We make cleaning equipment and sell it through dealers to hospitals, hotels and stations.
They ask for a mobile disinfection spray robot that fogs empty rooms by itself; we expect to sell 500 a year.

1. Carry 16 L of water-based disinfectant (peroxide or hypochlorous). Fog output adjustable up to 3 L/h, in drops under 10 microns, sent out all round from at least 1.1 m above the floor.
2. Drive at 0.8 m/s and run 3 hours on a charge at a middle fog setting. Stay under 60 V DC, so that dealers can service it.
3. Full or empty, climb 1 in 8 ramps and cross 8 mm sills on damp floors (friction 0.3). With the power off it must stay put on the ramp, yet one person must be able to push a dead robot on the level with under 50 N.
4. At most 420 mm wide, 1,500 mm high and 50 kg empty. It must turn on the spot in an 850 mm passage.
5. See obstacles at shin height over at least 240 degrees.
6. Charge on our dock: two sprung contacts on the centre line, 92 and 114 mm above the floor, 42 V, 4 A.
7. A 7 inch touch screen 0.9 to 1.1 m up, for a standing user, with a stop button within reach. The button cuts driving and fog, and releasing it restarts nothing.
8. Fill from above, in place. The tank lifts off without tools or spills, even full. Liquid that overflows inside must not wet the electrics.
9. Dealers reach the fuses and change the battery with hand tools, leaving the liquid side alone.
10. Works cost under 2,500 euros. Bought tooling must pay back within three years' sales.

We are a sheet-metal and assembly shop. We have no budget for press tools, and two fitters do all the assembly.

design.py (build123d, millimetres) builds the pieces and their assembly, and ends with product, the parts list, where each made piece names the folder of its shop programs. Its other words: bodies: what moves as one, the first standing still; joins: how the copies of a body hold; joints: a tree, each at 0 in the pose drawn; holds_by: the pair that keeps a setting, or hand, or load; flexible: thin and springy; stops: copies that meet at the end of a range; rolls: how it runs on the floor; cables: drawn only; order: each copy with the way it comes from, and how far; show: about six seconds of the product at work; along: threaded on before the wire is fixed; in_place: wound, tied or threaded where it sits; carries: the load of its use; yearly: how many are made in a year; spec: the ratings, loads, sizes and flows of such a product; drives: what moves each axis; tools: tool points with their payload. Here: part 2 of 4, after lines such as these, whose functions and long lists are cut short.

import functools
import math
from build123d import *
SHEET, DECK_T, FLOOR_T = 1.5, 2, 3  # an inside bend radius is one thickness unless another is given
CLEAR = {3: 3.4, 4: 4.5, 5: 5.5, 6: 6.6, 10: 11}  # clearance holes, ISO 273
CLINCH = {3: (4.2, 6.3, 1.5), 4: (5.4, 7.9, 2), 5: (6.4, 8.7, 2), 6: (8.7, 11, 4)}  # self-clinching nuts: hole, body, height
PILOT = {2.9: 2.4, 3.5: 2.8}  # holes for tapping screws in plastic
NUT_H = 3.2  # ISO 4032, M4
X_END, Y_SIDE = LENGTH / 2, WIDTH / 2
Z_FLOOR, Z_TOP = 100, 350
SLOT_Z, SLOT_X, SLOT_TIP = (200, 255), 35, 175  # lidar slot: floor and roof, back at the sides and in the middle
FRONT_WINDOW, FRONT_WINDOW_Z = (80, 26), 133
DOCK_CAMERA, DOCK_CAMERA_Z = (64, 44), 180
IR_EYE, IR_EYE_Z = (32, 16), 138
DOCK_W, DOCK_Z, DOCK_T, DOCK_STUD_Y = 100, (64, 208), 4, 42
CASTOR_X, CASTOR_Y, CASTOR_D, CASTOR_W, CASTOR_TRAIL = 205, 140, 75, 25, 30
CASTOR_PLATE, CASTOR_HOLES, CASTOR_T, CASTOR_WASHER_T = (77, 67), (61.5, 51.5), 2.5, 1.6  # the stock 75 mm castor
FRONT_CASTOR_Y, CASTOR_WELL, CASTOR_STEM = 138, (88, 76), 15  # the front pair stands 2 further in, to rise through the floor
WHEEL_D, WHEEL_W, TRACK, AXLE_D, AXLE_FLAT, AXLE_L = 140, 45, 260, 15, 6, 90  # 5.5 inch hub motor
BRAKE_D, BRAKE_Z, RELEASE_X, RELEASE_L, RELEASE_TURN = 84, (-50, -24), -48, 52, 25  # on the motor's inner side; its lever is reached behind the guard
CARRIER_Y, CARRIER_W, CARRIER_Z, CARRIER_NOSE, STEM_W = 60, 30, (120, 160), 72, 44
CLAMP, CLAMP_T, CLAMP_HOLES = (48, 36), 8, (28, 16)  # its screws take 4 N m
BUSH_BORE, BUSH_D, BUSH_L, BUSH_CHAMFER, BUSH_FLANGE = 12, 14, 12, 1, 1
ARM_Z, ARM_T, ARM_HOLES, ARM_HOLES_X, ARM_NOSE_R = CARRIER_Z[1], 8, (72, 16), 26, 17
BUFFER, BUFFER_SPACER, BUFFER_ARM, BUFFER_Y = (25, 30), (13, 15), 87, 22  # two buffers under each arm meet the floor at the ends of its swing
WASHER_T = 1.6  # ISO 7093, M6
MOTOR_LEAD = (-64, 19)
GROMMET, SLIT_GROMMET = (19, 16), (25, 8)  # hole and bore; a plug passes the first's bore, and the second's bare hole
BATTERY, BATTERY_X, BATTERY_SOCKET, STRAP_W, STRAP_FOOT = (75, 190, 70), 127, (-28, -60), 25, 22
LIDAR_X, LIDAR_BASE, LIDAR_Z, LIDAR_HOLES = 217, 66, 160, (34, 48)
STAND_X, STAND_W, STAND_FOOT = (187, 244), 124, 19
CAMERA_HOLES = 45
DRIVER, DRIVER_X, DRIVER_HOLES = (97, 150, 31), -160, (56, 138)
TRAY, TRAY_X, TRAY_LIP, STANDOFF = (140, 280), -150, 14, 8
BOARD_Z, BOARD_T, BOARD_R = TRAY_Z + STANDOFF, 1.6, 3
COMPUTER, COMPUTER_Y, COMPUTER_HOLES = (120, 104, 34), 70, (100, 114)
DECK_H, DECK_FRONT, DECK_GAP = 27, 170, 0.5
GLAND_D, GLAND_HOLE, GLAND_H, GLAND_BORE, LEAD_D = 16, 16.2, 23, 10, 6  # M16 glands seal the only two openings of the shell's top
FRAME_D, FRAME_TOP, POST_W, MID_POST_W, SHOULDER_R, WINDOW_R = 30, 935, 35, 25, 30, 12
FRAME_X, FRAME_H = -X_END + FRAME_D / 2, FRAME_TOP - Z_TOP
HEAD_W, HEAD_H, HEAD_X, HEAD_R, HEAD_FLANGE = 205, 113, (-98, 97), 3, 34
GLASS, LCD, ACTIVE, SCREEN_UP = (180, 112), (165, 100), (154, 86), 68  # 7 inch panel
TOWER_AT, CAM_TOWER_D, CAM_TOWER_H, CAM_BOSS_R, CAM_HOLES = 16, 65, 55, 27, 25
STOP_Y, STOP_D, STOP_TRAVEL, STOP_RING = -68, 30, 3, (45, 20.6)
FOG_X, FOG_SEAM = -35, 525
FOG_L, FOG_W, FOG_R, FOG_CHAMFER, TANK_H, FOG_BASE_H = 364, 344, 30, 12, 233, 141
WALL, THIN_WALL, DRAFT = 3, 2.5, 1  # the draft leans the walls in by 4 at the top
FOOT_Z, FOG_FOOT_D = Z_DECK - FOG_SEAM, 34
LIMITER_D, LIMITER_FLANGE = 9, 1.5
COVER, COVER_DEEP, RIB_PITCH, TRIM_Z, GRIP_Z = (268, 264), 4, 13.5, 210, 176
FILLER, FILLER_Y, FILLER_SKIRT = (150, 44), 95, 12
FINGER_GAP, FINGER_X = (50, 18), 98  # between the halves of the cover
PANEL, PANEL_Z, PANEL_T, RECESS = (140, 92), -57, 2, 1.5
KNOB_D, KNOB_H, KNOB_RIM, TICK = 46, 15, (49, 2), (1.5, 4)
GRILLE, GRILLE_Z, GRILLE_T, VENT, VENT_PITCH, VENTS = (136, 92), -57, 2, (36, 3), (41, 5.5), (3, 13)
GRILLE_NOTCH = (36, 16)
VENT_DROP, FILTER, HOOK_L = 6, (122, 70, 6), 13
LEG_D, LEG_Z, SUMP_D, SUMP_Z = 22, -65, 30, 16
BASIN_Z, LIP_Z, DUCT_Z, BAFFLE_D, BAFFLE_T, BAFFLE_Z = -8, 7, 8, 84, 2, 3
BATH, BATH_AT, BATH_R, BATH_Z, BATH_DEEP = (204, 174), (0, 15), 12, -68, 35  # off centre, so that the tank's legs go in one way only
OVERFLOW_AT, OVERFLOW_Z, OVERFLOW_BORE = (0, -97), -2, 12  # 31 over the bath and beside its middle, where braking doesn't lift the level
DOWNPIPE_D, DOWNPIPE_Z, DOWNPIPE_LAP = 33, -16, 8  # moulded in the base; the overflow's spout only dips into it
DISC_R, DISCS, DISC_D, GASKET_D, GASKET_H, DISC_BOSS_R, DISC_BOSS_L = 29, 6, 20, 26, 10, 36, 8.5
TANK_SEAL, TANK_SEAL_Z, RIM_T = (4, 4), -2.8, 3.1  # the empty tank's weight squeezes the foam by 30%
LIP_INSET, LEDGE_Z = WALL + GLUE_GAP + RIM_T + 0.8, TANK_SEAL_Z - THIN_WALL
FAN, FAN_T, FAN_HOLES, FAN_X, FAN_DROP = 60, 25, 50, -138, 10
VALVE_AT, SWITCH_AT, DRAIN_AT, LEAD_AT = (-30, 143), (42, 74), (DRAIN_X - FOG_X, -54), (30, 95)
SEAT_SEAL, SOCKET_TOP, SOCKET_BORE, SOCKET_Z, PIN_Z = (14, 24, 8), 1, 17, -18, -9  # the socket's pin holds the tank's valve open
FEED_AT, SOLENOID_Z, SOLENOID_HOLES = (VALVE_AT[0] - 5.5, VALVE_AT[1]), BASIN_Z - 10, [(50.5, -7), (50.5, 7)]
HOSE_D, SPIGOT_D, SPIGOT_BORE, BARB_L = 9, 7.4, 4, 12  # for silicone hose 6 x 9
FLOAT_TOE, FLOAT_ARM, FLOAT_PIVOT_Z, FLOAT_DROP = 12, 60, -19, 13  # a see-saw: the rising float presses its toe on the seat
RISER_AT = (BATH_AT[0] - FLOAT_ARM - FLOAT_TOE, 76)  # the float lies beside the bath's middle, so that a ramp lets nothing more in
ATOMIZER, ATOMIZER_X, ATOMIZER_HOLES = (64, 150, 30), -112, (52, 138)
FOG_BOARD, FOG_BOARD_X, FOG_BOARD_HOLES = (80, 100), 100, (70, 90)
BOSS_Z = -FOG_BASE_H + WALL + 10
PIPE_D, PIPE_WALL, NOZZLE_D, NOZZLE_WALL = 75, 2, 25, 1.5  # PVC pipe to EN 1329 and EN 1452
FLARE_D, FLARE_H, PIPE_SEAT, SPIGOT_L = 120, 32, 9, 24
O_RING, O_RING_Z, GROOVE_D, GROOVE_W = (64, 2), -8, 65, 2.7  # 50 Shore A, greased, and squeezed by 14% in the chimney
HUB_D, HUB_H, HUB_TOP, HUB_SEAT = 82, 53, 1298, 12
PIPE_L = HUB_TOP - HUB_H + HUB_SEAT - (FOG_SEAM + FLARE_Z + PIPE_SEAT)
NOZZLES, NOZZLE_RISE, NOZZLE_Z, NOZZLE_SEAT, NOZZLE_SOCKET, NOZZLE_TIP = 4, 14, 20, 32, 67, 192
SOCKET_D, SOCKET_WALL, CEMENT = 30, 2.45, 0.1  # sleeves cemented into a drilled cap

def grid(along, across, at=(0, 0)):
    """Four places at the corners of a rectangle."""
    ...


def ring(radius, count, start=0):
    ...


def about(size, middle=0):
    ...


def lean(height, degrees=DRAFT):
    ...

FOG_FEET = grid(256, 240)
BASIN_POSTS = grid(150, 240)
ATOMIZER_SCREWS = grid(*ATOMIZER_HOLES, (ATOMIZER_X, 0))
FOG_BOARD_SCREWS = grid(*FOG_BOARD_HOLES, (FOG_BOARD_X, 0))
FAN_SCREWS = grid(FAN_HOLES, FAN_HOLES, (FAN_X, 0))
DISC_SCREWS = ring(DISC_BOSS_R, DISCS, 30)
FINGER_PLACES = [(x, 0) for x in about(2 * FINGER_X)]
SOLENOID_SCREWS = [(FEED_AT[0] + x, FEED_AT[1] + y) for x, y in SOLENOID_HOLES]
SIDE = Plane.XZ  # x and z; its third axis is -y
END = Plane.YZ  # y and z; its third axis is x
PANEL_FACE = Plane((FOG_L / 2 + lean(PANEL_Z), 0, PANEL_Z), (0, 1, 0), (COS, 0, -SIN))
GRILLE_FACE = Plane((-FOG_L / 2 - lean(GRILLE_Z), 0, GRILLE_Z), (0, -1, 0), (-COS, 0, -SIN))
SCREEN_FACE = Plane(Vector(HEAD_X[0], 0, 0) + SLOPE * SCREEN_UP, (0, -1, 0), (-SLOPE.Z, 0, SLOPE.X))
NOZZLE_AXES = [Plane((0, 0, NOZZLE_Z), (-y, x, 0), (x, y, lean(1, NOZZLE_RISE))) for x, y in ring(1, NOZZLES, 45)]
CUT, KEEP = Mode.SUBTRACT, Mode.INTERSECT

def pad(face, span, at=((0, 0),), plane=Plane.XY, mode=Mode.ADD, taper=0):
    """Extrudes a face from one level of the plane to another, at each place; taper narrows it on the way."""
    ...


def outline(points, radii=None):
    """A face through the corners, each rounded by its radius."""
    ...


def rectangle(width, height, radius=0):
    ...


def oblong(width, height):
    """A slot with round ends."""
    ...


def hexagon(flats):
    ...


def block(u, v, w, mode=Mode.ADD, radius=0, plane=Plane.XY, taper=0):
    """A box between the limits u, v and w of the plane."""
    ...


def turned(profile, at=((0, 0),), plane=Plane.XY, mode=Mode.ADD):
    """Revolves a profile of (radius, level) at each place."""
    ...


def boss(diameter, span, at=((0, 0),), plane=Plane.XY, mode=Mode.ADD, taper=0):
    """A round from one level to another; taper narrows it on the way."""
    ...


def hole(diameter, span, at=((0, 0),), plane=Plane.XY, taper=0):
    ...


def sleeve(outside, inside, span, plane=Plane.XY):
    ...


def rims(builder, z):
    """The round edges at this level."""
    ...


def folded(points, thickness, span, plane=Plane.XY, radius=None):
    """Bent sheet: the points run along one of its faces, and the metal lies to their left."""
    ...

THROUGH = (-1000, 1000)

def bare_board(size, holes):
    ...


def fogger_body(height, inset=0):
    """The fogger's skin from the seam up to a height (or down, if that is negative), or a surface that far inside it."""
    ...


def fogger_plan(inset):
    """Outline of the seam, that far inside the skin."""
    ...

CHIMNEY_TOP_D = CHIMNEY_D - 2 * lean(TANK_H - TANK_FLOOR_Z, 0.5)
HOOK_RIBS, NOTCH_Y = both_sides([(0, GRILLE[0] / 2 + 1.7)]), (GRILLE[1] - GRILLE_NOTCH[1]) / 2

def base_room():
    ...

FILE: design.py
def make_fogger_base():
    under, floor, shoulder = -FOG_BASE_H, -FOG_BASE_H + WALL, BASIN_Z - 14
    feet = [*FOG_FEET, (0, 0)]
    with BuildPart() as ribs:  # the grille's hooks catch behind them
        pad(rectangle(2 * (HOOK_L - 0.1 + lean(GRILLE_Z - under, 0.5)), 3.4), (under - GRILLE_Z, 12), HOOK_RIBS, Plane.XY.offset(GRILLE_Z).shift_origin((GRILLE_FACE.origin.X, 0, GRILLE_Z)), taper=0.5)
        add(fogger_body(-FOG_BASE_H, WALL / 2), mode=KEEP)
    with BuildPart() as base:
        add(fogger_body(-FOG_BASE_H))
        add(base_room(), mode=CUT)
        add(ribs.part)
        boss(FOG_FOOT_D, (under, FOOT_Z), feet, taper=8)
        hole(FOG_FOOT_D - 2 * WALL + 1, (floor, FOOT_Z + WALL), feet, taper=8)
        hole(LIMITER_D + 0.8, THROUGH, FOG_FEET)
        boss(26, (floor, shoulder), BASIN_POSTS, taper=1.5)  # hollow posts carry the basin
        hole(21, (under, shoulder - THIN_WALL), BASIN_POSTS, taper=1.5)
        boss(8, (shoulder, BASIN_Z), BASIN_POSTS, taper=DRAFT)
        hole(PILOT[3.5], (BASIN_Z, BASIN_Z - 12), BASIN_POSTS, taper=0.5)
        boss(6.8, (floor, BOSS_Z), ATOMIZER_SCREWS + FOG_BOARD_SCREWS, taper=DRAFT)
        hole(PILOT[2.9], (BOSS_Z, floor), ATOMIZER_SCREWS + FOG_BOARD_SCREWS, taper=0.5)
        hole(SLIT_GROMMET[0], THROUGH, [LEAD_AT])
        boss(DOWNPIPE_D, (floor, DOWNPIPE_Z), [OVERFLOW_AT], taper=1.5)
        hole(DOWNPIPE_D - 2 * THIN_WALL, (under, DOWNPIPE_Z), [OVERFLOW_AT], taper=1.5)
        hole(14, THROUGH, [DRAIN_AT])
        pad(rectangle(PANEL[0] + 1, PANEL[1] + 1, 6.5), (1, -RECESS), plane=PANEL_FACE, mode=CUT)
        pad(rectangle(44, 44, 4), (0, -WALL - 1), plane=PANEL_FACE, mode=CUT)  # passes the potentiometer
        pad(rectangle(GRILLE[0] + 0.6, GRILLE[1] + 1.2), (1, -RECESS), plane=GRILLE_FACE, mode=CUT)
        pad(rectangle(GRILLE[0] + 0.6, GRILLE[1] - 5), (0, -WALL - 1), plane=GRILLE_FACE, mode=CUT)
        pad(rectangle(*GRILLE_NOTCH), (0, -WALL - 1), [(0, NOTCH_Y + 0.6)], GRILLE_FACE, CUT)
    return base.part


def spigot(root, way, at=((0, 0),)):
    """Takes a hose, and its clip behind a bead; way is 1 if it points up, and -1 if down."""
    r = SPIGOT_D / 2
    turned([(x, root + way * z) for x, z in ((0, 0), (r, 0), (r - 0.15, BARB_L - 4), (r + 0.05, BARB_L - 3), (r - 0.6, BARB_L), (0, BARB_L))], at)


FEED_Z = SOCKET_Z - THIN_WALL


def make_basin():
    """Closes the dry base; the bath hangs below it, and its lip locates the tank. Only if the float valve fails, and the solenoid valve or the level switch too,
    does the liquid reach the overflow, which keeps it 10 under the air duct's rim and out of the electrics."""
    top, under = BASIN_Z + THIN_WALL, BATH_Z - THIN_WALL
    discs, cups = ring(DISC_R, DISCS), (under, under - DISC_BOSS_L)
    with BuildPart() as basin:
        pad(fogger_plan(WALL + 0.7), (LEDGE_Z, TANK_SEAL_Z))  # ledge of the tank's seal
        pad(fogger_plan(LIP_INSET), (LEDGE_Z, BASIN_Z), taper=DRAFT)
        pad(fogger_plan(LIP_INSET), (TANK_SEAL_Z, LIP_Z), taper=DRAFT)
        pad(fogger_plan(LIP_INSET + 2), (LIP_Z, top), mode=CUT, taper=DRAFT)
        pad(rectangle(BATH[0] + 2 * THIN_WALL, BATH[1] + 2 * THIN_WALL, BATH_R + THIN_WALL), (BASIN_Z, under), [BATH_AT], taper=DRAFT)
        fillet(basin.edges().group_by(Axis.Z)[0], 1.5 + THIN_WALL)
        pad(rectangle(*BATH, BATH_R), (top, BATH_Z), [BATH_AT], mode=CUT, taper=DRAFT)
        fillet(basin.edges().filter_by_position(Axis.Z, BATH_Z - 0.1, BATH_Z + 0.1), 1.5)
        boss(GASKET_D + 4.6, cups, discs, taper=DRAFT)  # cups centre the gaskets, and stiffen the floor against their squeeze
        boss(8, cups, DISC_SCREWS, taper=DRAFT)
        boss(5, cups, ring(DISC_BOSS_R - 4.5, DISCS, 30), taper=DRAFT)
        hole(GASKET_D + 1, cups, discs, taper=-DRAFT)
        hole(DISC_D - 3, THROUGH, discs)
        hole(PILOT[3.5], (under - DISC_BOSS_L, under + 0.5), DISC_SCREWS, taper=0.5)
        boss(18, (BATH_Z, BAFFLE_Z - 10), taper=2)  # post of the baffle
        hole(13, (under, BAFFLE_Z - 10 - THIN_WALL), taper=2)
        boss(8, (BAFFLE_Z - 10, BAFFLE_Z), taper=DRAFT)
        hole(PILOT[3.5], (BAFFLE_Z, BAFFLE_Z - 10), taper=0.5)
        boss(FAN + 2, (BASIN_Z, BASIN_Z - FAN_DROP), [(FAN_X, 0)], taper=DRAFT)  # air duct, with a rim against drips
        boss(FAN + 2, (top, DUCT_Z), [(FAN_X, 0)], taper=DRAFT)
        boss(9.6, (BASIN_Z, BASIN_Z - FAN_DROP), FAN_SCREWS, taper=DRAFT)
        hole(FAN - 3, (top, DUCT_Z), [(FAN_X, 0)], taper=-DRAFT)
        hole(FAN - 3, (top, BASIN_Z - FAN_DROP), [(FAN_X, 0)], taper=-DRAFT)
        hole(PILOT[3.5], (BASIN_Z - FAN_DROP, BASIN_Z), FAN_SCREWS, taper=0.5)
        spigot(under, -1, [DRAIN_AT])
        hole(SPIGOT_BORE, (under - BARB_L, BATH_Z), [DRAIN_AT], taper=-DRAFT)
        boss(OVERFLOW_BORE + 2 * THIN_WALL, (top, OVERFLOW_Z), [OVERFLOW_AT], taper=DRAFT)
        boss(OVERFLOW_BORE + 4, (BASIN_Z, DOWNPIPE_Z - DOWNPIPE_LAP), [OVERFLOW_AT], taper=DRAFT)
        hole(OVERFLOW_BORE, (OVERFLOW_Z, DOWNPIPE_Z - DOWNPIPE_LAP), [OVERFLOW_AT], taper=DRAFT)
        seat, bore = SEAT_SEAL[1] / 2, SOCKET_BORE / 2
        boss(2 * (seat + THIN_WALL), (top, SOCKET_TOP), [VALVE_AT], taper=DRAFT)  # socket of the tank's valve
        boss(2 * (seat + THIN_WALL), (BASIN_Z, BASIN_Z - THIN_WALL), [VALVE_AT], taper=DRAFT)
        boss(2 * (bore + THIN_WALL), (BASIN_Z, FEED_Z), [VALVE_AT], taper=DRAFT)
        turned([(0, SOCKET_TOP), (seat + 0.6, SOCKET_TOP), (seat + 0.07, SOCKET_TOP - 1), (seat, BASIN_Z), (bore, BASIN_Z), (bore - 0.2, SOCKET_Z), (0, SOCKET_Z)], [VALVE_AT], mode=CUT)
        boss(4, (SOCKET_Z, PIN_Z), [VALVE_AT], taper=DRAFT)
        spigot(FEED_Z, -1, [FEED_AT])
        hole(SPIGOT_BORE, (FEED_Z - BARB_L, SOCKET_Z), [FEED_AT], taper=-DRAFT)
        boss(8, (BASIN_Z, SOLENOID_Z), SOLENOID_SCREWS, taper=DRAFT)
        hole(PILOT[3.5], (SOLENOID_Z, BASIN_Z), SOLENOID_SCREWS, taper=0.5)
        hole(12.3, THROUGH, [RISER_AT])  # M12 float valve
        hole(8.3, THROUGH, [SWITCH_AT])  # M8 level switch
        boss(12, (top, top + 6), BASIN_POSTS, taper=DRAFT)  # collars keep slopped liquid off the screws
        hole(8.5, (top + 6, top), BASIN_POSTS, taper=DRAFT)
        hole(CLEAR[4], THROUGH, BASIN_POSTS)
    return basin.part


def make_disc_clamp():
    with BuildPart() as plate:
        boss(2 * DISC_BOSS_R + 14, (-DECK_T, 0))
        hole(DISC_D - 4, THROUGH, ring(DISC_R, DISCS))
        hole(4, THROUGH, DISC_SCREWS)
    return plate.part


def make_splash_baffle():
    with BuildPart() as baffle:
        sleeve(BAFFLE_D, 4, (0, BAFFLE_T))
    return baffle.part


def make_fog_board():
    return bare_board(FOG_BOARD, FOG_BOARD_HOLES)


def make_control_panel():
    with BuildPart() as panel:
        pad(rectangle(*PANEL, 6), (0, PANEL_T))
        hole(7.3, THROUGH)  # M7 bush of the potentiometer
        hole(3, THROUGH, [(7.8, 0)])  # its locating tab
        pad(rectangle(*TICK), THROUGH, [(0, KNOB_RIM[0] / 2 + TICK[1])], mode=CUT)  # the knob's middle setting
    return panel.part


def make_fog_knob():
    """Its rim lies at z = 0; six ribs in its socket are crushed by 0.15 into the shaft's splines."""
    roof = KNOB_H - 2
    with BuildPart() as knob:
        boss(KNOB_D, (0, KNOB_H), taper=3)
        chamfer(knob.edges().group_by(Axis.Z)[-1], 1.5)
        boss(KNOB_RIM[0], (0, KNOB_RIM[1]), taper=15)
        hole(KNOB_D - 4, (0, roof), taper=3)
        boss(9.6, (roof, 5), taper=DRAFT)
        fillet(rims(knob, roof), 0.8)
        turned([(0, 5), (3.5, 5), (3.15, 5.5), (3.05, 11.5), (0, 11.5)], mode=CUT)
        turned([(0, 5.8), (0.3, 5.8), (0.7, 6.8), (0.8, 11.5), (0, 11.5)], ring(3.6, 6))
    return knob.part


VENT_PLACES = [((i - (VENTS[0] - 1) / 2) * VENT_PITCH[0], (j - (VENTS[1] - 1) / 2) * VENT_PITCH[1] - VENT_DROP) for i in range(VENTS[0]) for j in range(VENTS[1])]
HOOK_W, HOOK_CATCH, HOOK_DRAFT = 7, HOOK_L - RECESS + 0.8, 3


def make_air_grille():
    """Its back lies at z = 0; a frame holds the filter, and two hooks snap behind the base's ribs. Their 45 degree ramps let go at a pull of 40 N."""
    edge, ramp = GRILLE[0] / 2, HOOK_CATCH - 0.9
    hook = [(edge - 1.5, 0), (edge, 0), (edge + lean(ramp, HOOK_DRAFT), -ramp), (edge + 1.5, -HOOK_CATCH), (edge + 1.5, -HOOK_CATCH - 0.6), (edge + 0.1, -HOOK_CATCH - 4.5), (edge - 0.8, -HOOK_CATCH - 4.5)]
    with BuildPart() as frame:
        pad(rectangle(FILTER[0] + 1.2, FILTER[1] + 1.2), (0, -FILTER[2]), [(0, -VENT_DROP)], taper=DRAFT)
        pad(rectangle(FILTER[0] - 1.6, FILTER[1] - 1.6), (-FILTER[2], 0), [(0, -VENT_DROP)], mode=CUT, taper=DRAFT)
    with BuildPart() as grille:
        pad(rectangle(*GRILLE), (0, GRILLE_T))
        pad(rectangle(*VENT), THROUGH, VENT_PLACES, mode=CUT)
        pad(rectangle(*GRILLE_NOTCH), THROUGH, [(0, NOTCH_Y)], mode=CUT)  # a fingertip hooks behind its sides
        add(frame.part)
        for side in (1, -1):
            pad(outline([(side * x, z) for x, z in hook]), about(HOOK_W), plane=SIDE)
    return grille.part


def make_air_filter():
    with BuildPart() as foam:
        pad(rectangle(*FILTER[:2]), (-FILTER[2], 0))
    return foam.part


def make_tank_cover():
    """One half of the ribbed top; it lifts off for filling. Its underside lies at z = 0."""
    thick = COVER_DEEP - 1
    with BuildPart() as ribs:
        places = [(k * RIB_PITCH * math.sqrt(2), 0) for k in range(-13, 7)]
        pad(rectangle(2 * COVER[0], 4).rotate(Axis.Z, 45), (thick, COVER_DEEP), places)
        block(about(COVER[0] - 6), (4, COVER[1] / 2 - 3), THROUGH, KEEP)
        hole(FLARE_D + 8, THROUGH)
        pad(rectangle(FINGER_GAP[0] + 6, FINGER_GAP[1] + 6, 7), THROUGH, FINGER_PLACES, mode=CUT)
    with BuildPart() as cover:
        block(about(COVER[0]), (0.75, COVER[1] / 2), (0, thick), radius=1)
        hole(FLARE_D + 2, THROUGH)
        add(ribs.part)
        pad(rectangle(*FINGER_GAP, 4), THROUGH, FINGER_PLACES, mode=CUT)
        pad(rectangle(FILLER[0] - 1, FILLER[1] - 1, 11.5), (0, -FILLER_SKIRT), [(0, FILLER_Y)], taper=DRAFT)  # keeps splashes in, and its play vents the tank
        pad(rectangle(FILLER[0] - 4.4, FILLER[1] - 4.4, 9.8), (-FILLER_SKIRT, 0), [(0, FILLER_Y)], mode=CUT, taper=DRAFT)
    return cover.part


def make_rear_trim():
    """The smooth dark strip that rolls down the tank's back and overhangs the grip."""
    with BuildPart() as trim:
        add(fogger_body(TANK_H, 1))
        add(fogger_body(TANK_H, COVER_DEEP), mode=CUT)
        block((-FOG_L, -COVER[0] / 2 - 0.5), about(COVER[1]), (TRIM_Z, TANK_H + 1), KEEP, taper=DRAFT)
    return trim.part


def make_pipe_foot():
    """Its skirt stands on the tank at z = 0; the spigot dips into the chimney, so that condensate runs back inside, and an O-ring holds it there."""
    r, pipe, spigot = FLARE_D / 2, PIPE_D / 2 + 0.05, (CHIMNEY_TOP_D - 2 * WALL) / 2 - 0.15
    neck, socket, drop = pipe + 3, lean(FLARE_H - PIPE_SEAT, 0.5), lean(SPIGOT_L + PIPE_SEAT)
    with BuildPart() as foot:
        turned([(r, 0), (r - 0.1, 5), (neck + 3.5, FLARE_H - 3), (neck + 1, FLARE_H), (pipe + socket, FLARE_H), (pipe, PIPE_SEAT),
                (spigot - 3.3, PIPE_SEAT), (spigot - 3.4, PIPE_SEAT - THIN_WALL), (spigot - 3.1, -SPIGOT_L), (spigot - drop, -SPIGOT_L), (spigot, PIPE_SEAT - THIN_WALL),
                (neck - 0.8, PIPE_SEAT - THIN_WALL), (neck - 0.5, FLARE_H - 4.5), (neck + 1.3, FLARE_H - 4.5), (r - 2.8, 4.2), (r - 2.5, 0)])
        low, high = about(GROOVE_W, O_RING_Z)
        turned([(GROOVE_D / 2, low), (spigot + 1, low), (spigot + 1, high), (GROOVE_D / 2, high)], mode=CUT)
    return foot.part


def make_mist_pipe():
    with BuildPart() as pipe:
        sleeve(PIPE_D, PIPE_D - 2 * PIPE_WALL, (0, PIPE_L))
    return pipe.part


def hub_cap():
    """Its rim lies at z = 0."""
    seat, roof = (PIPE_D + CEMENT) / 2, HUB_H - WALL
    with BuildPart() as cap:
        boss(HUB_D, (0, HUB_H), taper=DRAFT)
        fillet(cap.edges().group_by(Axis.Z)[-1], 3)
        turned([(0, 0), (seat + lean(HUB_SEAT), 0), (seat, HUB_SEAT), (seat - 1, HUB_SEAT), (seat - 1.6, roof), (0, roof)], mode=CUT)
        fillet(rims(cap, roof), 1.5)
    return cap.part


def make_nozzle_hub():
    with BuildPart() as hub:
        add(hub_cap())
        for axis in NOZZLE_AXES:
            hole(SOCKET_D + CEMENT, (25, NOZZLE_SOCKET), plane=axis)
    return hub.part


def make_nozzle_socket():
    with BuildPart() as socket:
        sleeve(SOCKET_D, SOCKET_D - 2 * SOCKET_WALL, (0, NOZZLE_SOCKET - NOZZLE_SEAT))
    return socket.part


def make_nozzle():
    with BuildPart() as nozzle:
        sleeve(NOZZLE_D, NOZZLE_D - 2 * NOZZLE_WALL, (0, NOZZLE_TIP - NOZZLE_SEAT))
    return nozzle.part


# ---------------------------------------------------------------- Bought: hub motor. Its z runs outward along the axle, from the middle of the tyre.

DRUM_D, DRUM_BORE, GAP_D, STACK, TEETH, MAGNETS = 118, 113, 101.5, 22, 27, 30
MAGNET, BACK_IRON, DRUM_MOUTH = (2.5, 9.8), 3, 102  # the steel ring is cast into the drum; magnets and stator go in through its mouth
MOTOR_FACE, MOTOR_WALL, MOTOR_SCREWS = WHEEL_W / 2, 4, ring(55, 6)
BEARING = (15, 32, 9)  # 6002
BEARING_Z = (MOTOR_WALL - MOTOR_FACE + 1, MOTOR_FACE - MOTOR_WALL - BEARING[2])


def make_tyre():
    with BuildPart() as tyre:
        sleeve(WHEEL_D, DRUM_D, about(WHEEL_W))
        fillet(tyre.edges().filter_by(GeomType.CIRCLE).group_by(SortBy.RADIUS)[-1], 8)
    return tyre.part


def make_motor_drum():
    inside, mouth = MOTOR_FACE - MOTOR_WALL, MOTOR_WALL - MOTOR_FACE
    with BuildPart() as drum:
        boss(DRUM_D, (mouth, MOTOR_FACE))
        hole(DRUM_BORE, (mouth + 6, inside))
        hole(DRUM_MOUTH, (mouth, inside))
        sleeve(BEARING[1] + 6, BEARING[1], (BEARING_Z[1], inside))
        hole(BEARING[1] - 6, (inside, inside + 1))
        hole(4, (mouth, mouth + 6), MOTOR_SCREWS)
    return drum.part


def make_magnet_ring():
    with BuildPart() as rotor:
        sleeve(DRUM_BORE, DRUM_BORE - 2 * BACK_IRON, about(STACK + 2))
        with PolarLocations((GAP_D + 1 + MAGNET[0]) / 2, MAGNETS):
            Box(*MAGNET, STACK + 2)
    return rotor.part


def make_motor_cover():
    inside = MOTOR_WALL - MOTOR_FACE
    with BuildPart() as cover:
        boss(DRUM_D - 0.5, (-MOTOR_FACE, inside))
        boss(BEARING[1] + 6, (inside, BEARING_Z[0] + BEARING[2]))
        hole(BEARING[1], (BEARING_Z[0], 0))
        hole(26, THROUGH)
        hole(4, THROUGH, MOTOR_SCREWS)
    return cover.part


def make_motor_axle():
    with BuildPart() as axle:
        boss(AXLE_D, (-AXLE_L, MOTOR_FACE - MOTOR_WALL))
        boss(AXLE_D + 4, (BEARING_Z[0] + BEARING[2], BEARING_Z[1]))
        block(about(AXLE_D), (AXLE_FLAT, AXLE_D), (-AXLE_L, CARRIER_Y + CLAMP[1] / 2 - TRACK / 2), CUT)  # the flat's shoulder stops on the clamp, and sets the wheel in its well
        hole(7, (-AXLE_L, -2))  # the cable leaves through this bore
        hole(5, (0, AXLE_D), [(0, -5.5), (0, BRAKE_Z[0] + 10)], SIDE)  # from the winding, and from the brake
    return axle.part


def make_stator():
    with BuildPart() as stator:
        sleeve(66, 56, about(STACK))
        sleeve(57, AXLE_D + 4, about(4))
        with PolarLocations(40.5, TEETH):
            Box(17, 4, STACK)
        with PolarLocations(GAP_D / 2 - 1.4, TEETH):
            Box(2, 9.4, STACK)
    return stator.part


def make_winding():
    with BuildPart() as winding:
        with PolarLocations(40.6, TEETH):
            Box(14, 7.4, STACK + 6)
        sleeve(70, 67, (-STACK / 2 - 3, -STACK / 2 - 1))  # links from coil to coil
        with PolarLocations(40.6, TEETH):
            Box(17, 4, STACK, mode=CUT)
    return winding.part


def make_hall_board():
    with BuildPart() as board:
        sleeve(64, 44, (-STACK / 2 - 1.6, -STACK / 2))
        pad(rectangle(4, 4), (-STACK / 2 - 1.6, -STACK / 2 - 3.2), ring(27, 18)[:3])
    return board.part


def make_bearing_inner():
    with BuildPart() as race:
        sleeve(20.4, BEARING[0], (0, BEARING[2]))
    return race.part


def make_bearing_outer():
    with BuildPart() as race:
        sleeve(BEARING[1], 20.5, (0, BEARING[2]))
    return race.part


def make_axle_seal():
    with BuildPart() as seal:
        turned([(13, 0), (13, 4), (11.5, 4), (11.5, 1), (9.5, 1), (8.5, 3.5), (AXLE_D / 2 + 0.03, 3), (8.5, 0)])
    return seal.part


BRAKE_DISC_Z, RELEASE_Z = (BRAKE_Z[1] - 7, BRAKE_Z[1] - 3), (BRAKE_Z[0] + 0.5, BRAKE_Z[0] + 3.8)


def make_brake_body():
    """Fast on the axle: its springs clamp the disc until the coil, or the lever's cam, draws the armature back."""
    with BuildPart() as body:
        sleeve(BRAKE_D, AXLE_D, BRAKE_Z)
        hole(BRAKE_D - 10, (BRAKE_DISC_Z[0] - 0.2, BRAKE_DISC_Z[1] + 0.1))
        hole(38, (BRAKE_DISC_Z[1], BRAKE_Z[1]))
        block((RELEASE_X - 6, 2 - BRAKE_D / 2), about(14), (RELEASE_Z[1] + 0.2, RELEASE_Z[1] + 6), radius=2)
        boss(5, (RELEASE_Z[0] - 0.2, RELEASE_Z[1] + 0.2), [(RELEASE_X, 0)])
        boss(8, (RELEASE_Z[0] - 1.7, RELEASE_Z[0] - 0.2), [(RELEASE_X, 0)])
    return body.part


def make_brake_disc():
    with BuildPart() as disc:
        sleeve(BRAKE_D - 12, 28, BRAKE_DISC_Z)
        sleeve(35, 28, (BRAKE_DISC_Z[1], -MOTOR_FACE))  # splined to the motor's cover
    return disc.part


def make_brake_lever():
    with BuildPart() as lever:
        pad(oblong(RELEASE_L + 10, 10), RELEASE_Z, [(RELEASE_X - RELEASE_L / 2, 0)])
        hole(5.1, THROUGH, [(RELEASE_X, 0)])
    return lever.part


# ---------------------------------------------------------------- Bought: castor. Its plate seats at z = 0, and the wheel trails at -x.

CASTOR_AXLE, CASTOR_CROWN, CASTOR_HUB = (-CASTOR_TRAIL, CASTOR_D / 2 - Z_FLOOR), -11.5, 32


def king_pin():
    """The upper race, and the pin that keeps the fork on."""
    under = CASTOR_CROWN - CASTOR_T - 0.1
    turned([(0, -CASTOR_T), (18, -CASTOR_T), (23, -6.9), (5, -6.9), (5, under), (7.5, under), (5, under - 2.4), (0, under - 2.4)])


def make_castor_plate():
    with BuildPart() as plate:
        pad(rectangle(*CASTOR_PLATE, 6), (-CASTOR_T, 0))
        hole(8.2, THROUGH, grid(*CASTOR_HOLES))
        king_pin()
    return plate.part


def make_castor_stem():
    with BuildPart() as stem:
        pad(hexagon(22), (-CASTOR_T, 0))
        turned([(0, 0), (5, 0), (5, CASTOR_STEM - 1), (4, CASTOR_STEM), (0, CASTOR_STEM)])
        king_pin()
    return stem.part


def make_castor_fork():
    with BuildPart() as fork:
        with BuildSketch(SIDE):
            with Locations(CASTOR_AXLE):
                Circle(11)
            with Locations((0, CASTOR_CROWN - 11)):
                Rectangle(50, 22)
            make_hull()
        extrude(amount=CASTOR_HUB / 2 + CASTOR_T, both=True)
        block(about(CASTOR_HUB), (-Z_FLOOR, CASTOR_CROWN - CASTOR_T), THROUGH, CUT, 2, END)
        boss(50, (CASTOR_CROWN, -7), taper=24)  # lower race
        hole(10.2, (CASTOR_CROWN - CASTOR_T, 0))
        boss(8, about(CASTOR_HUB + 2 * CASTOR_T), [CASTOR_AXLE], SIDE)
        for side in (1, -1):
            pad(hexagon(12), (side * (CASTOR_HUB / 2 + CASTOR_T), side * (CASTOR_HUB / 2 + CASTOR_T + 2.5)), [CASTOR_AXLE], SIDE)
    return fork.part


def make_castor_hub():
    half = [(4.1, CASTOR_HUB / 2 - 0.2), (10, CASTOR_HUB / 2 - 0.2), (11, 7), (24, 7), (25, CASTOR_W / 2), (28, CASTOR_W / 2), (28, 4), (32, 4)]  # a rib keys the tread
    with BuildPart() as hub:
        turned([*half, *[(r, -z) for r, z in half[::-1]]], [CASTOR_AXLE], SIDE)
    return hub.part


def make_castor_tread():
    with BuildPart() as tread:
        boss(CASTOR_D, about(CASTOR_W), [CASTOR_AXLE], SIDE)
        fillet(tread.edges().filter_by(GeomType.CIRCLE), 7)
        hole(56, THROUGH, [CASTOR_AXLE], SIDE)
        hole(64, about(8), [CASTOR_AXLE], SIDE)
    return tread.part


# ---------------------------------------------------------------- Bought: electrics and fittings


def make_battery():
    with BuildPart() as pack:
        pad(rectangle(*BATTERY[:2]), (0, BATTERY[2]))
        fillet(pack.edges(), 4)
        pad(rectangle(9, 16), (BATTERY[2], BATTERY[2] + 6), [BATTERY_SOCKET])  # XT60 socket
    return pack.part


def finned_case(size, holes, hole_d, fins):
    """A case on a plate with ears at both ends, and cooling fins on top."""
    length, width, height = size
    with BuildPart() as case:
        pad(rectangle(length, holes[1] + 12, 3), (0, 2))
        block(about(length), about(holes[1] - 12), (2, height))
        pad(rectangle(length, 5), (height - fins, height), [(0, 9 * k) for k in range(-5, 6)], mode=CUT)
        hole(hole_d, THROUGH, grid(*holes))
    return case.part


DRIVER_PORTS = {"left": MOTOR_LEAD[1], "right": -MOTOR_LEAD[1], "power": -55, "brake": -37, "bus": 37}
COMPUTER_FRONT, COMPUTER_BACK = {"signals": -40, "bus": -20, "lidar": 0, "camera": 20}, {"power": -44, "head": -28, "dock camera": -12, "infrared": 4, "speaker": 20}
PORT_Z, PORT_L = 17, 5


def make_motor_driver():
    with BuildPart() as driver:
        add(finned_case(DRIVER, DRIVER_HOLES, CLEAR[4], 6))
        pad(rectangle(16, 12), (DRIVER[0] / 2, DRIVER[0] / 2 + PORT_L), [(y, PORT_Z) for y in DRIVER_PORTS.values()], END)
    return driver.part


def make_computer():
    with BuildPart() as computer:
        add(finned_case(COMPUTER, COMPUTER_HOLES, CLEAR[3], 8))
        for side, ports in ((1, COMPUTER_FRONT), (-1, COMPUTER_BACK)):
            pad(rectangle(14, 10), (side * COMPUTER[0] / 2, side * (COMPUTER[0] / 2 + PORT_L)), [(y, PORT_Z) for y in ports.values()], END)
    return computer.part


def make_atomizer_driver():
    with BuildPart() as driver:
        add(finned_case(ATOMIZER, ATOMIZER_HOLES, 3.2, 10))
        pad(rectangle(10, 8), (ATOMIZER[0] / 2, ATOMIZER[0] / 2 + PORT_L), [(y, 10) for y in (*DISC_PORTS, 52)], END)
    return driver.part


DISC_PORTS = [12 * (k - 2.5) for k in range(DISCS)]
LIDAR_H, LIDAR_PORT_Z = SLOT_Z[0] - LIDAR_Z, 28


def make_lidar_base():
    with BuildPart() as base:
        pad(rectangle(LIDAR_BASE, LIDAR_BASE, 6), (0, LIDAR_H))
        hole(20.2, (LIDAR_H - 12, LIDAR_H))
        hole(3, (0, 8), grid(*LIDAR_HOLES))
        block((-LIDAR_BASE / 2, -LIDAR_BASE / 2 + 4), about(12), about(7, LIDAR_PORT_Z), CUT)  # socket
    return base.part


def make_lidar_head():
    with BuildPart() as head:
        turned([(0, LIDAR_H - 11.9), (10, LIDAR_H - 11.9), (10, LIDAR_H + 1), (24, LIDAR_H + 1), (23, LIDAR_H + 34), (20, LIDAR_H + 37), (0, LIDAR_H + 37)])
        hole(10, (19, 30), [(y, LIDAR_H + 24) for y in about(13)], END)  # laser and lens
    return head.part

def make_depth_camera():
    """Its back lies at z = 0."""
    depth = X_END - SHEET - 0.5 - STAND_X[1]
    with BuildPart() as camera:
        pad(rectangle(FRONT_WINDOW[0] + 4, FRONT_WINDOW[1] + 2, 4), (0, depth))
        hole(8, (depth - 0.6, depth), [(x, 0) for x in (-26, -8, 26)])
        hole(3, (0, 8), [(x, 0) for x in about(CAMERA_HOLES)])
    return camera.part


def dock_sensor(window, depth):
    """A sensor whose nose passes the dock plate and the wall; its ears lie at z = 0."""
    with BuildPart() as sensor:
        pad(rectangle(*window, 1), (-depth, DOCK_T + SHEET))
        pad(rectangle(2 * DOCK_STUD_Y + 12, 14, 3), (-2, 0))
        hole(CLEAR[4], THROUGH, [(x, 0) for x in about(2 * DOCK_STUD_Y)])
    return sensor.part


def make_dock_camera():
    return dock_sensor(DOCK_CAMERA, 14)


def make_infrared_receiver():
    return dock_sensor(IR_EYE, 14)


# Loudspeaker
SPEAKER_D = 50  # outside diameter
SPEAKER_H = 16  # depth over all
SPEAKER_RIM = 3  # width of the gasket on the rim
SPEAKER_RIM_H = 1  # gasket thickness
SPEAKER_TRAY = 8  # basket depth, rim to floor
SPEAKER_FLOOR = 39  # diameter of the basket's floor
SPEAKER_CUP = 25  # magnet cup diameter
SPEAKER_VENT = 5  # vents in the floor


def make_speaker_basket():
    a, b, g = SPEAKER_D / 2 - SPEAKER_RIM - 0.8, SPEAKER_FLOOR / 2, -SPEAKER_RIM_H
    with BuildPart() as basket:
        with BuildSketch(Plane.XZ):  # 0.5 mm sheet, pressed to a tray with a flat rim
            with BuildLine():
                Polyline((0, -SPEAKER_TRAY), (b, -SPEAKER_TRAY), (a, g), (SPEAKER_D / 2, g), (SPEAKER_D / 2, g - 0.5), (a + 0.5, g - 0.5), (b + 0.4, -SPEAKER_TRAY - 0.5), (0, -SPEAKER_TRAY - 0.5), close=True)
            make_face()
        revolve(axis=Axis.Z)
        with PolarLocations((SPEAKER_CUP + SPEAKER_FLOOR) / 4, 6):
            Cylinder(SPEAKER_VENT / 2, 100, mode=Mode.SUBTRACT)
        with Locations((0, 0, -SPEAKER_H)):
            Cylinder(SPEAKER_CUP / 2, SPEAKER_H - SPEAKER_TRAY, align=(Align.CENTER, Align.CENTER, Align.MIN))  # the magnet in its cup
        fillet(basket.edges().group_by(Axis.Z)[0], 0.5)
    return basket.part


def make_speaker_cone():
    a, g, c = SPEAKER_D / 2 - SPEAKER_RIM, -SPEAKER_RIM_H, SPEAKER_CUP * 0.36
    roll, low = 0.07 * SPEAKER_D, -SPEAKER_TRAY + 0.6
    with BuildPart() as cone:
        with BuildSketch(Plane.XZ):  # rim, roll, cone and dome: one curve drawn twice, 0.25 mm apart
            with BuildLine():
                for up in (0, 0.25):
                    Line((a - 0.02, g + up), (a - 0.8, g + up))
                    ThreePointArc((a - 0.8, g + up), (a - 0.8 - roll / 2, g + up + 0.1 * roll), (a - 0.8 - roll, g + up))
                    Line((a - 0.8 - roll, g + up), (c, low + up))
                    ThreePointArc((c, low + up), (c / 2, low + up + 0.19 * c), (0, low + up + 0.25 * c))
                Line((a - 0.02, g), (a - 0.02, g + 0.25))
                Line((0, low + 0.25 * c), (0, low + 0.25 * c + 0.25))
            make_face()
        revolve(axis=Axis.Z)
    return cone.part


def make_speaker_gasket():
    with BuildPart() as gasket:
        Cylinder(SPEAKER_D / 2, SPEAKER_RIM_H, align=(Align.CENTER, Align.CENTER, Align.MAX))
        Cylinder(SPEAKER_D / 2 - SPEAKER_RIM, SPEAKER_RIM_H, align=(Align.CENTER, Align.CENTER, Align.MAX), mode=Mode.SUBTRACT)
    return gasket.part


def make_speaker_terminals():
    wide = (SPEAKER_FLOOR - SPEAKER_CUP) / 2 - 0.6
    with BuildPart() as terminals:
        with Locations((0, -(SPEAKER_FLOOR + SPEAKER_CUP) / 4, -SPEAKER_TRAY - 0.5)):
            Box(SPEAKER_CUP * 0.38, wide, 0.6, align=(Align.CENTER, Align.CENTER, Align.MAX))
        with Locations((-SPEAKER_CUP * 0.1, -(SPEAKER_FLOOR + SPEAKER_CUP) / 4, -SPEAKER_TRAY - 1.1), (SPEAKER_CUP * 0.1, -(SPEAKER_FLOOR + SPEAKER_CUP) / 4, -SPEAKER_TRAY - 1.1)):
            Cylinder(min(wide, SPEAKER_CUP * 0.2) * 0.4, 0.2, align=(Align.CENTER, Align.CENTER, Align.MAX))  # solder
    return terminals.part


def panel_part(head, head_h, thread, depth, bore=0, bore_depth=0):
    """A switch or socket whose head seats on the panel at z = 0."""
    with BuildPart() as part:
        turned([(0, -depth), (thread / 2, -depth), (thread / 2, 0), (head / 2, 0), (head / 2, head_h - 0.8), (head / 2 - 0.8, head_h), (0, head_h)])
        if bore:
            hole(bore, (head_h - bore_depth, head_h))
    return part.part


def panel_nut(flats, thread, span):
    with BuildPart() as nut:
        pad(hexagon(flats), span)
        hole(thread, THROUGH)
    return nut.part


def make_power_button():
    with BuildPart() as button:
        add(panel_part(25, 2.2, 22, 30, 17.6, 2))
        boss(17, (0, 2.5))
    return button.part


def make_charging_socket():
    with BuildPart() as socket:
        add(panel_part(15, 2, 12, 16, 6.3, 10))
        boss(2.5, (-8, 0))
    return socket.part


def make_stop_body():
    with BuildPart() as body:
        add(panel_part(20, 3, 16, 30, 10.2, 10))
        hole(6, (-20, 0))
    return body.part


def make_stop_head():
    with BuildPart() as head:
        stem = 3 + STOP_TRAVEL
        turned([(0, -3), (5, -3), (5, stem), (STOP_D / 2 - 3, stem), (STOP_D / 2, stem + 2), (STOP_D / 2, stem + 5), (STOP_D / 2 - 4, stem + 8), (0, stem + 9)])
    return head.part


def make_stop_ring():
    """The yellow ground of the red head; the button's collar stands in its bore."""
    with BuildPart() as label:
        sleeve(*STOP_RING, (0, 0.5))
    return label.part


def make_ring_terminal():
    with BuildPart() as terminal:
        sleeve(8, 4.3, (0, 0.8))
        block((3, 9), about(4), (0, 0.8))
        boss(4.4, (8, 18), [(0, 2.2)], END)
    return terminal.part


def make_screen_glass():
    with BuildPart() as glass:
        pad(rectangle(*GLASS, 6), (0, 1.5))
        pad(rectangle(*ACTIVE), THROUGH, mode=CUT)
    return glass.part


SCREEN_SCREWS, SCREEN_BACK = grid(110, 54), -11


def make_screen_module():
    with BuildPart() as module:
        pad(rectangle(*LCD, 1), (-6, 0))
        pad(rectangle(*ACTIVE), (0, 1.4))
        boss(6, (-6, SCREEN_BACK), SCREEN_SCREWS)
        hole(3, (SCREEN_BACK, SCREEN_BACK + 6), SCREEN_SCREWS)
    return module.part


SCREEN_PORTS = {"power": (14, -12), "data": (-14, -12), "camera": (0, 12), "aerial 1": (-20, 14), "aerial 2": (20, 14)}


def make_screen_computer():
    with BuildPart() as board:
        pad(rectangle(120, 64, 3), (-BOARD_T, 0))
        hole(3.2, THROUGH, SCREEN_SCREWS)
        pad(rectangle(18, 18), (-BOARD_T - 2, -BOARD_T), [(42, 0), (-42, 0)])
        pad(rectangle(12, 8), (-BOARD_T - PORT_L, -BOARD_T), SCREEN_PORTS.values())
    return board.part


def make_ceiling_camera():
    with BuildPart() as camera:
        pad(rectangle(20, CAM_HOLES + 8, 2), (-1.6, 0))
        boss(13, (0, 11.5))
        pad(rectangle(10, 6), (-5, -1.6))
        hole(3.2, THROUGH, [(0, y) for y in about(CAM_HOLES)])
    return camera.part


def make_aerial():
    with BuildPart() as patch:
        pad(rectangle(8, 22, 1), (-1, 0))
    return patch.part


def make_fan_frame():
    """It blows toward -z."""
    with BuildPart() as frame:
        for z in (0, FAN_T - 4):
            pad(rectangle(FAN, FAN, 4), (z, z + 4))
        boss(FAN - 0.4, (0, FAN_T))
        boss(7.5, (0, FAN_T), grid(FAN_HOLES, FAN_HOLES))  # ribbed corners take the screws' clamping
        hole(FAN - 3, THROUGH)
        boss(31, (0, 3))
        boss(3, (3, 16))
        for angle in (30, 150, 270):
            pad((Pos(22, 0) * rectangle(15, 3.8)).rotate(Axis.Z, angle), (0, 3))
        hole(4.3, THROUGH, grid(FAN_HOLES, FAN_HOLES))
    return frame.part


def make_fan_rotor():
    with BuildPart() as rotor:
        with PolarLocations(21, 7):
            with Locations(Location((0, 0, FAN_T / 2 + 1.5), (40, 0, 0))):
                Box(15, 17, 1)
        boss(FAN - 4.6, THROUGH, mode=KEEP)
        boss(31, (3.1, FAN_T - 0.5))
        hole(3.1, (3, 16.1))
    return rotor.part


def make_potentiometer():
    """Its front plate seats on the panel's back at z = 0."""
    with BuildPart() as body:
        boss(16.5, (-8.5, 0))
        block(about(14), (-17.5, 0), (-3.8, -1.9))
        boss(7, (0, 7))
        block(about(0.9, 7.8), about(2.4), (-0.5, 1.5))
        hole(6.1, (-1.5, 7))
    return body.part


def make_potentiometer_shaft():
    with BuildPart() as shaft:
        boss(6, (-1.4, 15))
        block(about(1), about(8), (8, 15), CUT)
        with Locations((0, 0, 11.5)), PolarLocations(3, 18, 10):
            Box(0.5, 0.4, 7, mode=CUT)
    return shaft.part


def make_potentiometer_nut():
    with BuildPart() as nut:
        sleeve(11.6, 7, (PANEL_T, PANEL_T + 0.5))
        add(panel_nut(10, 7, (PANEL_T + 0.5, PANEL_T + 2.5)))
    return nut.part


def make_piezo_disc():
    with BuildPart() as disc:
        boss(DISC_D, (3.5, 5))
        boss(6, (0, 3.5))
    return disc.part


def make_disc_gasket():
    r = DISC_D / 2
    with BuildPart() as gasket:  # squeezed from 10 to 8.5
        turned([(r - 1.5, 0), (GASKET_D / 2, 0), (GASKET_D / 2, GASKET_H), (r - 1.5, GASKET_H), (r - 1.5, 5), (r, 5), (r, 3.5), (r - 1.5, 3.5)])
    return gasket.part


# Tank valve. Its spring shuts it when the tank is lifted, before its spout leaves the seat seal.
SEAL_T = 1.2  # of a flat seal as squeezed
VALVE_Z, VALVE_LIFT, VALVE_SPOUT, VALVE_COLLAR, STRAINER = SUMP_Z + SEAL_T, 2.5, 29, (18, 14), (22, 110)


def make_tank_valve():
    """Its flange seats on the gasket in the tank's sump, at z = 0."""
    spout, (collar, top) = SEAT_SEAL[0] / 2, VALVE_COLLAR
    with BuildPart() as valve:
        turned([(3, 2), (7.5, 2), (7.5, top), (collar / 2 - 0.5, top), (collar / 2, top - 1), (collar / 2, 2), (12, 2), (12, 0), (8, 0), (8, -12), (spout, -12),
                (spout, 1.5 - VALVE_SPOUT), (spout - 1, -VALVE_SPOUT), (5.2, -VALVE_SPOUT), (5.2, -3), (3, -0.5)])
        block(about(8), (4, top + 1), THROUGH, CUT, plane=SIDE)  # slots in the collar let the sump run empty
        block(about(12), about(1.2), (-12, -6))  # a bridge carries the poppet's guide
        boss(4, (-12, -4))
        hole(2.2, THROUGH)
    return valve.part


def make_valve_poppet():
    """As the socket's pin holds it, off its seat."""
    face, foot = 2 + VALVE_LIFT, PIN_Z - VALVE_Z
    with BuildPart() as poppet:
        turned([(0, face + 2.5), (4, face + 2), (5, face), (1, face), (1, -14), (2, -14), (2, foot), (0, foot)])
    return poppet.part


def make_strainer():
    """Pushed over the valve's collar, and tall enough to be drawn out through the filler."""
    with BuildPart() as cage:
        boss(STRAINER[0], (0, STRAINER[1]))
        hole(VALVE_COLLAR[0] - 0.1, (0, STRAINER[1] - 2))
        for plane in (SIDE, END):
            pad(rectangle(9, STRAINER[1] / 2 - 8, 1), THROUGH, [(0, z) for z in about(STRAINER[1] / 2 - 4, STRAINER[1] / 2 - 4)], plane, CUT)
    return cage.part


def make_seat_seal():
    """Two lips, which let the spout stand 1 off centre."""
    bore, outside, high = SEAT_SEAL[0] / 2 - 0.4, SEAT_SEAL[1] / 2 + 0.2, SEAT_SEAL[2]
    with BuildPart() as seal:
        turned([(outside, 0), (outside, high), (9.5, high), (bore, 6), (bore, 5.4), (9.5, 6.2), (9.5, 4.2), (bore, 2.4), (bore, 1.8), (9.5, 2.4), (8.6, 0)])
    return seal.part


SOLENOID_PORTS, COIL_X = (-37, -59), (9, 42)


def make_solenoid_valve():
    """Its origin lies on the line of its two spigots, level with the top of its bracket."""
    (inlet, outlet), wide = SOLENOID_PORTS, about(26)
    with BuildPart() as valve:
        boss(20, SOLENOID_PORTS)
        for root, way in ((inlet, 1), (outlet, -1)):
            spigot(root, way)
            hole(SPIGOT_BORE, (root - way * 8, root + way * BARB_L))
        block(COIL_X, wide, (outlet - 2, inlet + 2), radius=2)
        folded([(COIL_X[1] + SHEET, outlet - 2), (COIL_X[1] + SHEET, -SHEET), (COIL_X[1] + 15, -SHEET)], SHEET, wide, SIDE)
        hole(4, THROUGH, SOLENOID_HOLES)
    return valve.part


# Float valve. It stands in the bath's floor, so the tank's sag doesn't move the level. The float's 7 g swim 8 deep; at 14 deep its toe presses the seat
# with 0.4 N, against 0.03 N of liquid. A nearly empty tank still feeds 3.5 mL/s, four times the fog.
TOE_H, FLOAT_D, FLOAT_L, RISER_Z = 3, 28, 48, BATH_Z + SEAL_T
RISER_TAIL = -12


def make_float_valve():
    """Its flange seats on the gasket in the bath, at z = 0."""
    pivot = FLOAT_PIVOT_Z - RISER_Z
    seat = pivot - TOE_H
    with BuildPart() as valve:
        turned([(0, RISER_TAIL), (6, RISER_TAIL), (6, 0), (9, 0), (9, 2), (5, 2), (5, seat - 7), (SPIGOT_BORE / 2 + 0.8, seat), (0, seat)])
        spigot(RISER_TAIL, -1)
        block((0, 5), about(12.6), (seat - 15, seat - 7))
        for side in (1, -1):
            pad(outline([(0, seat - 15), (5, seat - 15), (FLOAT_TOE + 4, pivot - 3), (FLOAT_TOE + 4, pivot + 4), (FLOAT_TOE - 4, pivot + 4), (0, seat - 7)]), (side * 4.3, side * 6.3), plane=SIDE)
        boss(4, about(12.6), [(FLOAT_TOE, pivot)], SIDE)
        hole(SPIGOT_BORE, (RISER_TAIL - BARB_L, seat))
    return valve.part


def make_valve_float():
    """Its origin lies on its pivot; the toe has a rubber face."""
    middle, near = BATH_Z + BATH_DEEP - FLOAT_PIVOT_Z, FLOAT_ARM - FLOAT_L / 2
    with BuildPart() as float_:
        block((-FLOAT_TOE - 5, 0), about(8), (-TOE_H, 0))
        pad(outline([(0, TOE_H), (0, -TOE_H), (near, middle - TOE_H), (near, middle + TOE_H)]), about(6), plane=SIDE)
        boss(9, about(8), plane=SIDE)
        boss(FLOAT_D, about(FLOAT_L, FLOAT_ARM), [(0, middle)], END)
        hole(4.3, THROUGH, plane=SIDE)
    return float_.part


SWITCH_FLOATS_Z = (9, 39)


def make_level_switch():
    """The lower float closes its contact from a depth of 17, and stays closed on a ramp; the upper one opens its own at 48."""
    with BuildPart() as switch:
        turned([(0, -12), (4, -12), (4, 0), (8, 0), (8, 4), (3.5, 4), (3.5, 62), (0, 62)])
        for z in SWITCH_FLOATS_Z:
            boss(19, (z, z + 16))
    return switch.part


def make_hose_clip():
    """As it sits on the hose, behind a spigot's bead."""
    with BuildPart() as clip:
        sleeve(HOSE_D + 1.2, HOSE_D, about(5))
        for y in about(5):
            block((HOSE_D / 2 - 0.3, HOSE_D / 2 + 4), about(0.6, y), about(3))
    return clip.part


def make_seal_washer(outside, inside):
    with BuildPart() as washer:
        sleeve(outside, inside, (0, 1.5))
    return washer.part


def make_drain_plug():
    with BuildPart() as plug:
        turned([(0, -16), (2.8, -16), (3.4, -9), (4, -9), (4, 0), (6, 0), (6, 2), (5, 3), (0, 3)])
    return plug.part


def make_grommet(panel, groove, bore):
    """The panel lies from z = 0 down."""
    r, lip, high = groove / 2, groove / 2 + 1.3, 2
    with BuildPart() as grommet:
        turned([(bore / 2, high), (lip, high), (lip, 0), (r, 0), (r, -panel), (lip, -panel), (lip, -panel - high), (bore / 2, -panel - high)])
        fillet(grommet.edges().filter_by(GeomType.CIRCLE).group_by(SortBy.RADIUS)[-1], 0.6)
    return grommet.part


def make_gland_body():
    """With its dome nut; its ring seats on the panel at z = 0."""
    with BuildPart() as body:
        boss(GLAND_D, (-7, 0.7 * GLAND_H))
        for span in ((1, 5.5), (6.5, 0.64 * GLAND_H)):
            pad(hexagon(19), span)
        turned([(0, 6.5), (9, 6.5), (9, 0.8 * GLAND_H), (6.5, GLAND_H), (0, GLAND_H)])
        hole(GLAND_BORE + 0.8, THROUGH)
        hole(GLAND_BORE + 3.2, (5.5, 0.85 * GLAND_H))
    return body.part


def make_gland_seal(cable):
    """As it is squeezed onto that cable."""
    with BuildPart() as seal:
        sleeve(GLAND_BORE + 3.2, cable, (5.5, 0.85 * GLAND_H))
    return seal.part


def make_gland_ring():
    with BuildPart() as seal:
        sleeve(19, GLAND_D, (0, 1))
    return seal.part


def make_cable_tie():
    """Drawn tight on a 6 mm cable."""
    with BuildPart() as tie:
        sleeve(8.2, 6, about(2.5))
        block(about(4.5), (3.5, 7.5), about(4.5))
    return tie.part


def make_tank_seal():
    inside = LIP_INSET + 0.3  # tight on the basin's lip
    with BuildPart() as strip:
        pad(fogger_plan(inside - TANK_SEAL[0]), (0, TANK_SEAL[1]))
        pad(fogger_plan(inside), THROUGH, mode=CUT)
    return strip.part


def make_o_ring():
    with BuildPart() as seal:  # stretched into its groove
        Torus((GROOVE_D + O_RING[1]) / 2, O_RING[1] / 2)
    return seal.part


def make_pivot_bush():
    bore, r = BUSH_BORE / 2 + 0.02, BUSH_D / 2 + 0.03
    with BuildPart() as bush:
        turned([(bore, BUSH_FLANGE), (10, BUSH_FLANGE), (10, 0), (r, 0), (r, 1.8 - BUSH_L), (r - 0.4, BUSH_FLANGE - BUSH_L), (bore, BUSH_FLANGE - BUSH_L)])
    return bush.part


def make_bump_buffer():
    with BuildPart() as buffer:
        boss(BUFFER[0], (-BUFFER[1], 0))
        hole(6, (-9, 0))
    return buffer.part


def make_buffer_spacer():
    with BuildPart() as spacer:
        sleeve(BUFFER_SPACER[0], 6.4, (-BUFFER_SPACER[1], 0))
    return spacer.part


POST_L, POST_TAP = ARM_Z - Z_FLOOR, 20


def make_castor_post():
    with BuildPart() as post:
        pad(hexagon(19), (0, POST_L))
        hole(10, (0, POST_TAP))
        hole(10, (POST_L - POST_TAP, POST_L))
    return post.part


def make_foot_sleeve():
    """Takes the screw's preload off the plastic."""
    with BuildPart() as limiter:
        sleeve(LIMITER_D, CLEAR[6], (0, WALL))
        sleeve(2 * LIMITER_D, CLEAR[6], (WALL, WALL + LIMITER_FLANGE))
    return limiter.part


def make_deck_standoff():
    with BuildPart() as standoff:
        pad(hexagon(7), (0, DECK_H - DECK_T))
        boss(4, (-8, 0))
        hole(4, (DECK_H - DECK_T - 9, DECK_H - DECK_T))
    return standoff.part


# ---------------------------------------------------------------- Bought: fasteners


@functools.cache
def button_screw(d, length):
    """ISO 7380."""
    head, high, key = {3: (5.7, 1.65, 2), 4: (7.6, 2.2, 2.5), 5: (9.5, 2.75, 3), 6: (10.5, 3.3, 4), 10: (17.5, 5.5, 6)}[d]
    with BuildPart() as screw:
        turned([(0, -length), (0.4 * d, -length), (d / 2, 0.1 * d - length), (d / 2, 0), (head / 2, 0), (head / 2, 0.15 * high), (0.39 * head, 0.65 * high), (0.24 * head, high), (0, high)])
        pad(hexagon(key), (0.4 * high, high), mode=CUT)
    return screw.part


def make_flange_bolt():
    """DIN 6921, M6 x 12; its flange spans a pilot's seat."""
    with BuildPart() as bolt:
        turned([(0, -12), (2.3, -12), (3, -11), (3, 0), (7.1, 0), (7.1, 1.1), (4.9, 2), (0, 2)])
        pad(hexagon(10), (1, 6.6))
    return bolt.part


@functools.cache
def tapping_screw(d, length):
    head, high = {2.9: (5.5, 2.4), 3.5: (6.6, 2.9)}[d]
    with BuildPart() as screw:
        turned([(0, -length), (0.3, -length), (d / 2, 0.8 * d - length), (d / 2, 0), (head / 2, 0), (head / 2, high / 2), (head / 3, high), (0, high)])
        for size in ((d, 0.7), (0.7, d)):
            pad(rectangle(*size), (high / 2, high), mode=CUT)
    return screw.part


@functools.cache
def clinch_nut(d):
    shank, body, high = CLINCH[d]
    with BuildPart() as nut:
        turned([(d / 2, -0.9), (shank / 2, -0.9), (shank / 2, 0), (body / 2, 0), (body / 2, high), (d / 2, high)])
    return nut.part


def make_clinch_standoff():
    with BuildPart() as standoff:
        sleeve(CLINCH[3][0], 3, (0, STANDOFF))
    return standoff.part


@functools.cache
def clinch_stud(length):
    with BuildPart() as stud:
        turned([(0, 0), (2, 0), (2, length - 0.5), (1.55, length), (0, length)])
    return stud.part


def make_washer():
    """ISO 7089, M6."""
    with BuildPart() as washer:
        sleeve(12, 6.4, (0, CASTOR_WASHER_T))
    return washer.part


def make_large_washer():
    """ISO 7093, M6."""
    with BuildPart() as washer:
        sleeve(18, 6.4, (0, WASHER_T))
    return washer.part


def make_heat_set_insert():
    with BuildPart() as insert:
        sleeve(5, 4, (-6, 0))
    return insert.part


def make_nut():
    """ISO 4032, M4."""
    return panel_nut(7, 4, (0, NUT_H))


def make_lock_nut():
    """ISO 10511, M4."""
    with BuildPart() as nut:
        pad(hexagon(7), (0, NUT_H))
        boss(6.6, (NUT_H, 5), taper=15)
        hole(4, THROUGH)
    return nut.part


# ---------------------------------------------------------------- Where each copy sits

UP, DOWN, AHEAD, BEHIND, LEFT, RIGHT = (0, 0, 1), (0, 0, -1), (1, 0, 0), (-1, 0, 0), (0, 1, 0), (0, -1, 0)
HERE, HALF_TURN, OVER = Location(), Rot(0, 0, 180), Rot(180, 0, 0)
FOGGER, FRAME, HEAD = Pos(FOG_X, 0, FOG_SEAM), Pos(FRAME_X, 0, Z_TOP), Pos(FRAME_X, 0, FRAME_TOP + DECK_T)
HUB, SCREEN = Pos(FOG_X, 0, HUB_TOP - HUB_H), HEAD * SCREEN_FACE.location
CAM_TOWER, STOP = HEAD * Pos(TOWER_AT, 0, HEAD_H), HEAD * Pos(TOWER_AT, STOP_Y, HEAD_H)
CAMERA_Z = CAM_TOWER_H - THIN_WALL - 12
PANEL_BACK = FOGGER * PANEL_FACE.location * Pos(0, 0, -RECESS)
GRILLE_BACK = FOGGER * GRILLE_FACE.location * Pos(0, 0, -RECESS)
FAN_AT = FOGGER * Pos(FAN_X, 0, BASIN_Z - FAN_DROP) * OVER
VALVE, SOLENOID, RISER = FOGGER * Pos(*VALVE_AT, VALVE_Z), FOGGER * Pos(*FEED_AT, SOLENOID_Z), FOGGER * Pos(*RISER_AT, RISER_Z)
FLOAT = FOGGER * Pos(RISER_AT[0] + FLOAT_TOE, RISER_AT[1], FLOAT_PIVOT_Z)
VALVE_NUT, BATH_NUT = about(4, SUMP_Z - WALL - 2 - VALVE_Z), about(4, -SEAL_T - THIN_WALL - 2)
SWITCH = FOGGER * Pos(*SWITCH_AT, RISER_Z)
LEAD = FOGGER * Pos(*LEAD_AT, WALL - FOG_BASE_H)
CLAMP_Z = BATH_Z - THIN_WALL - DISC_BOSS_L
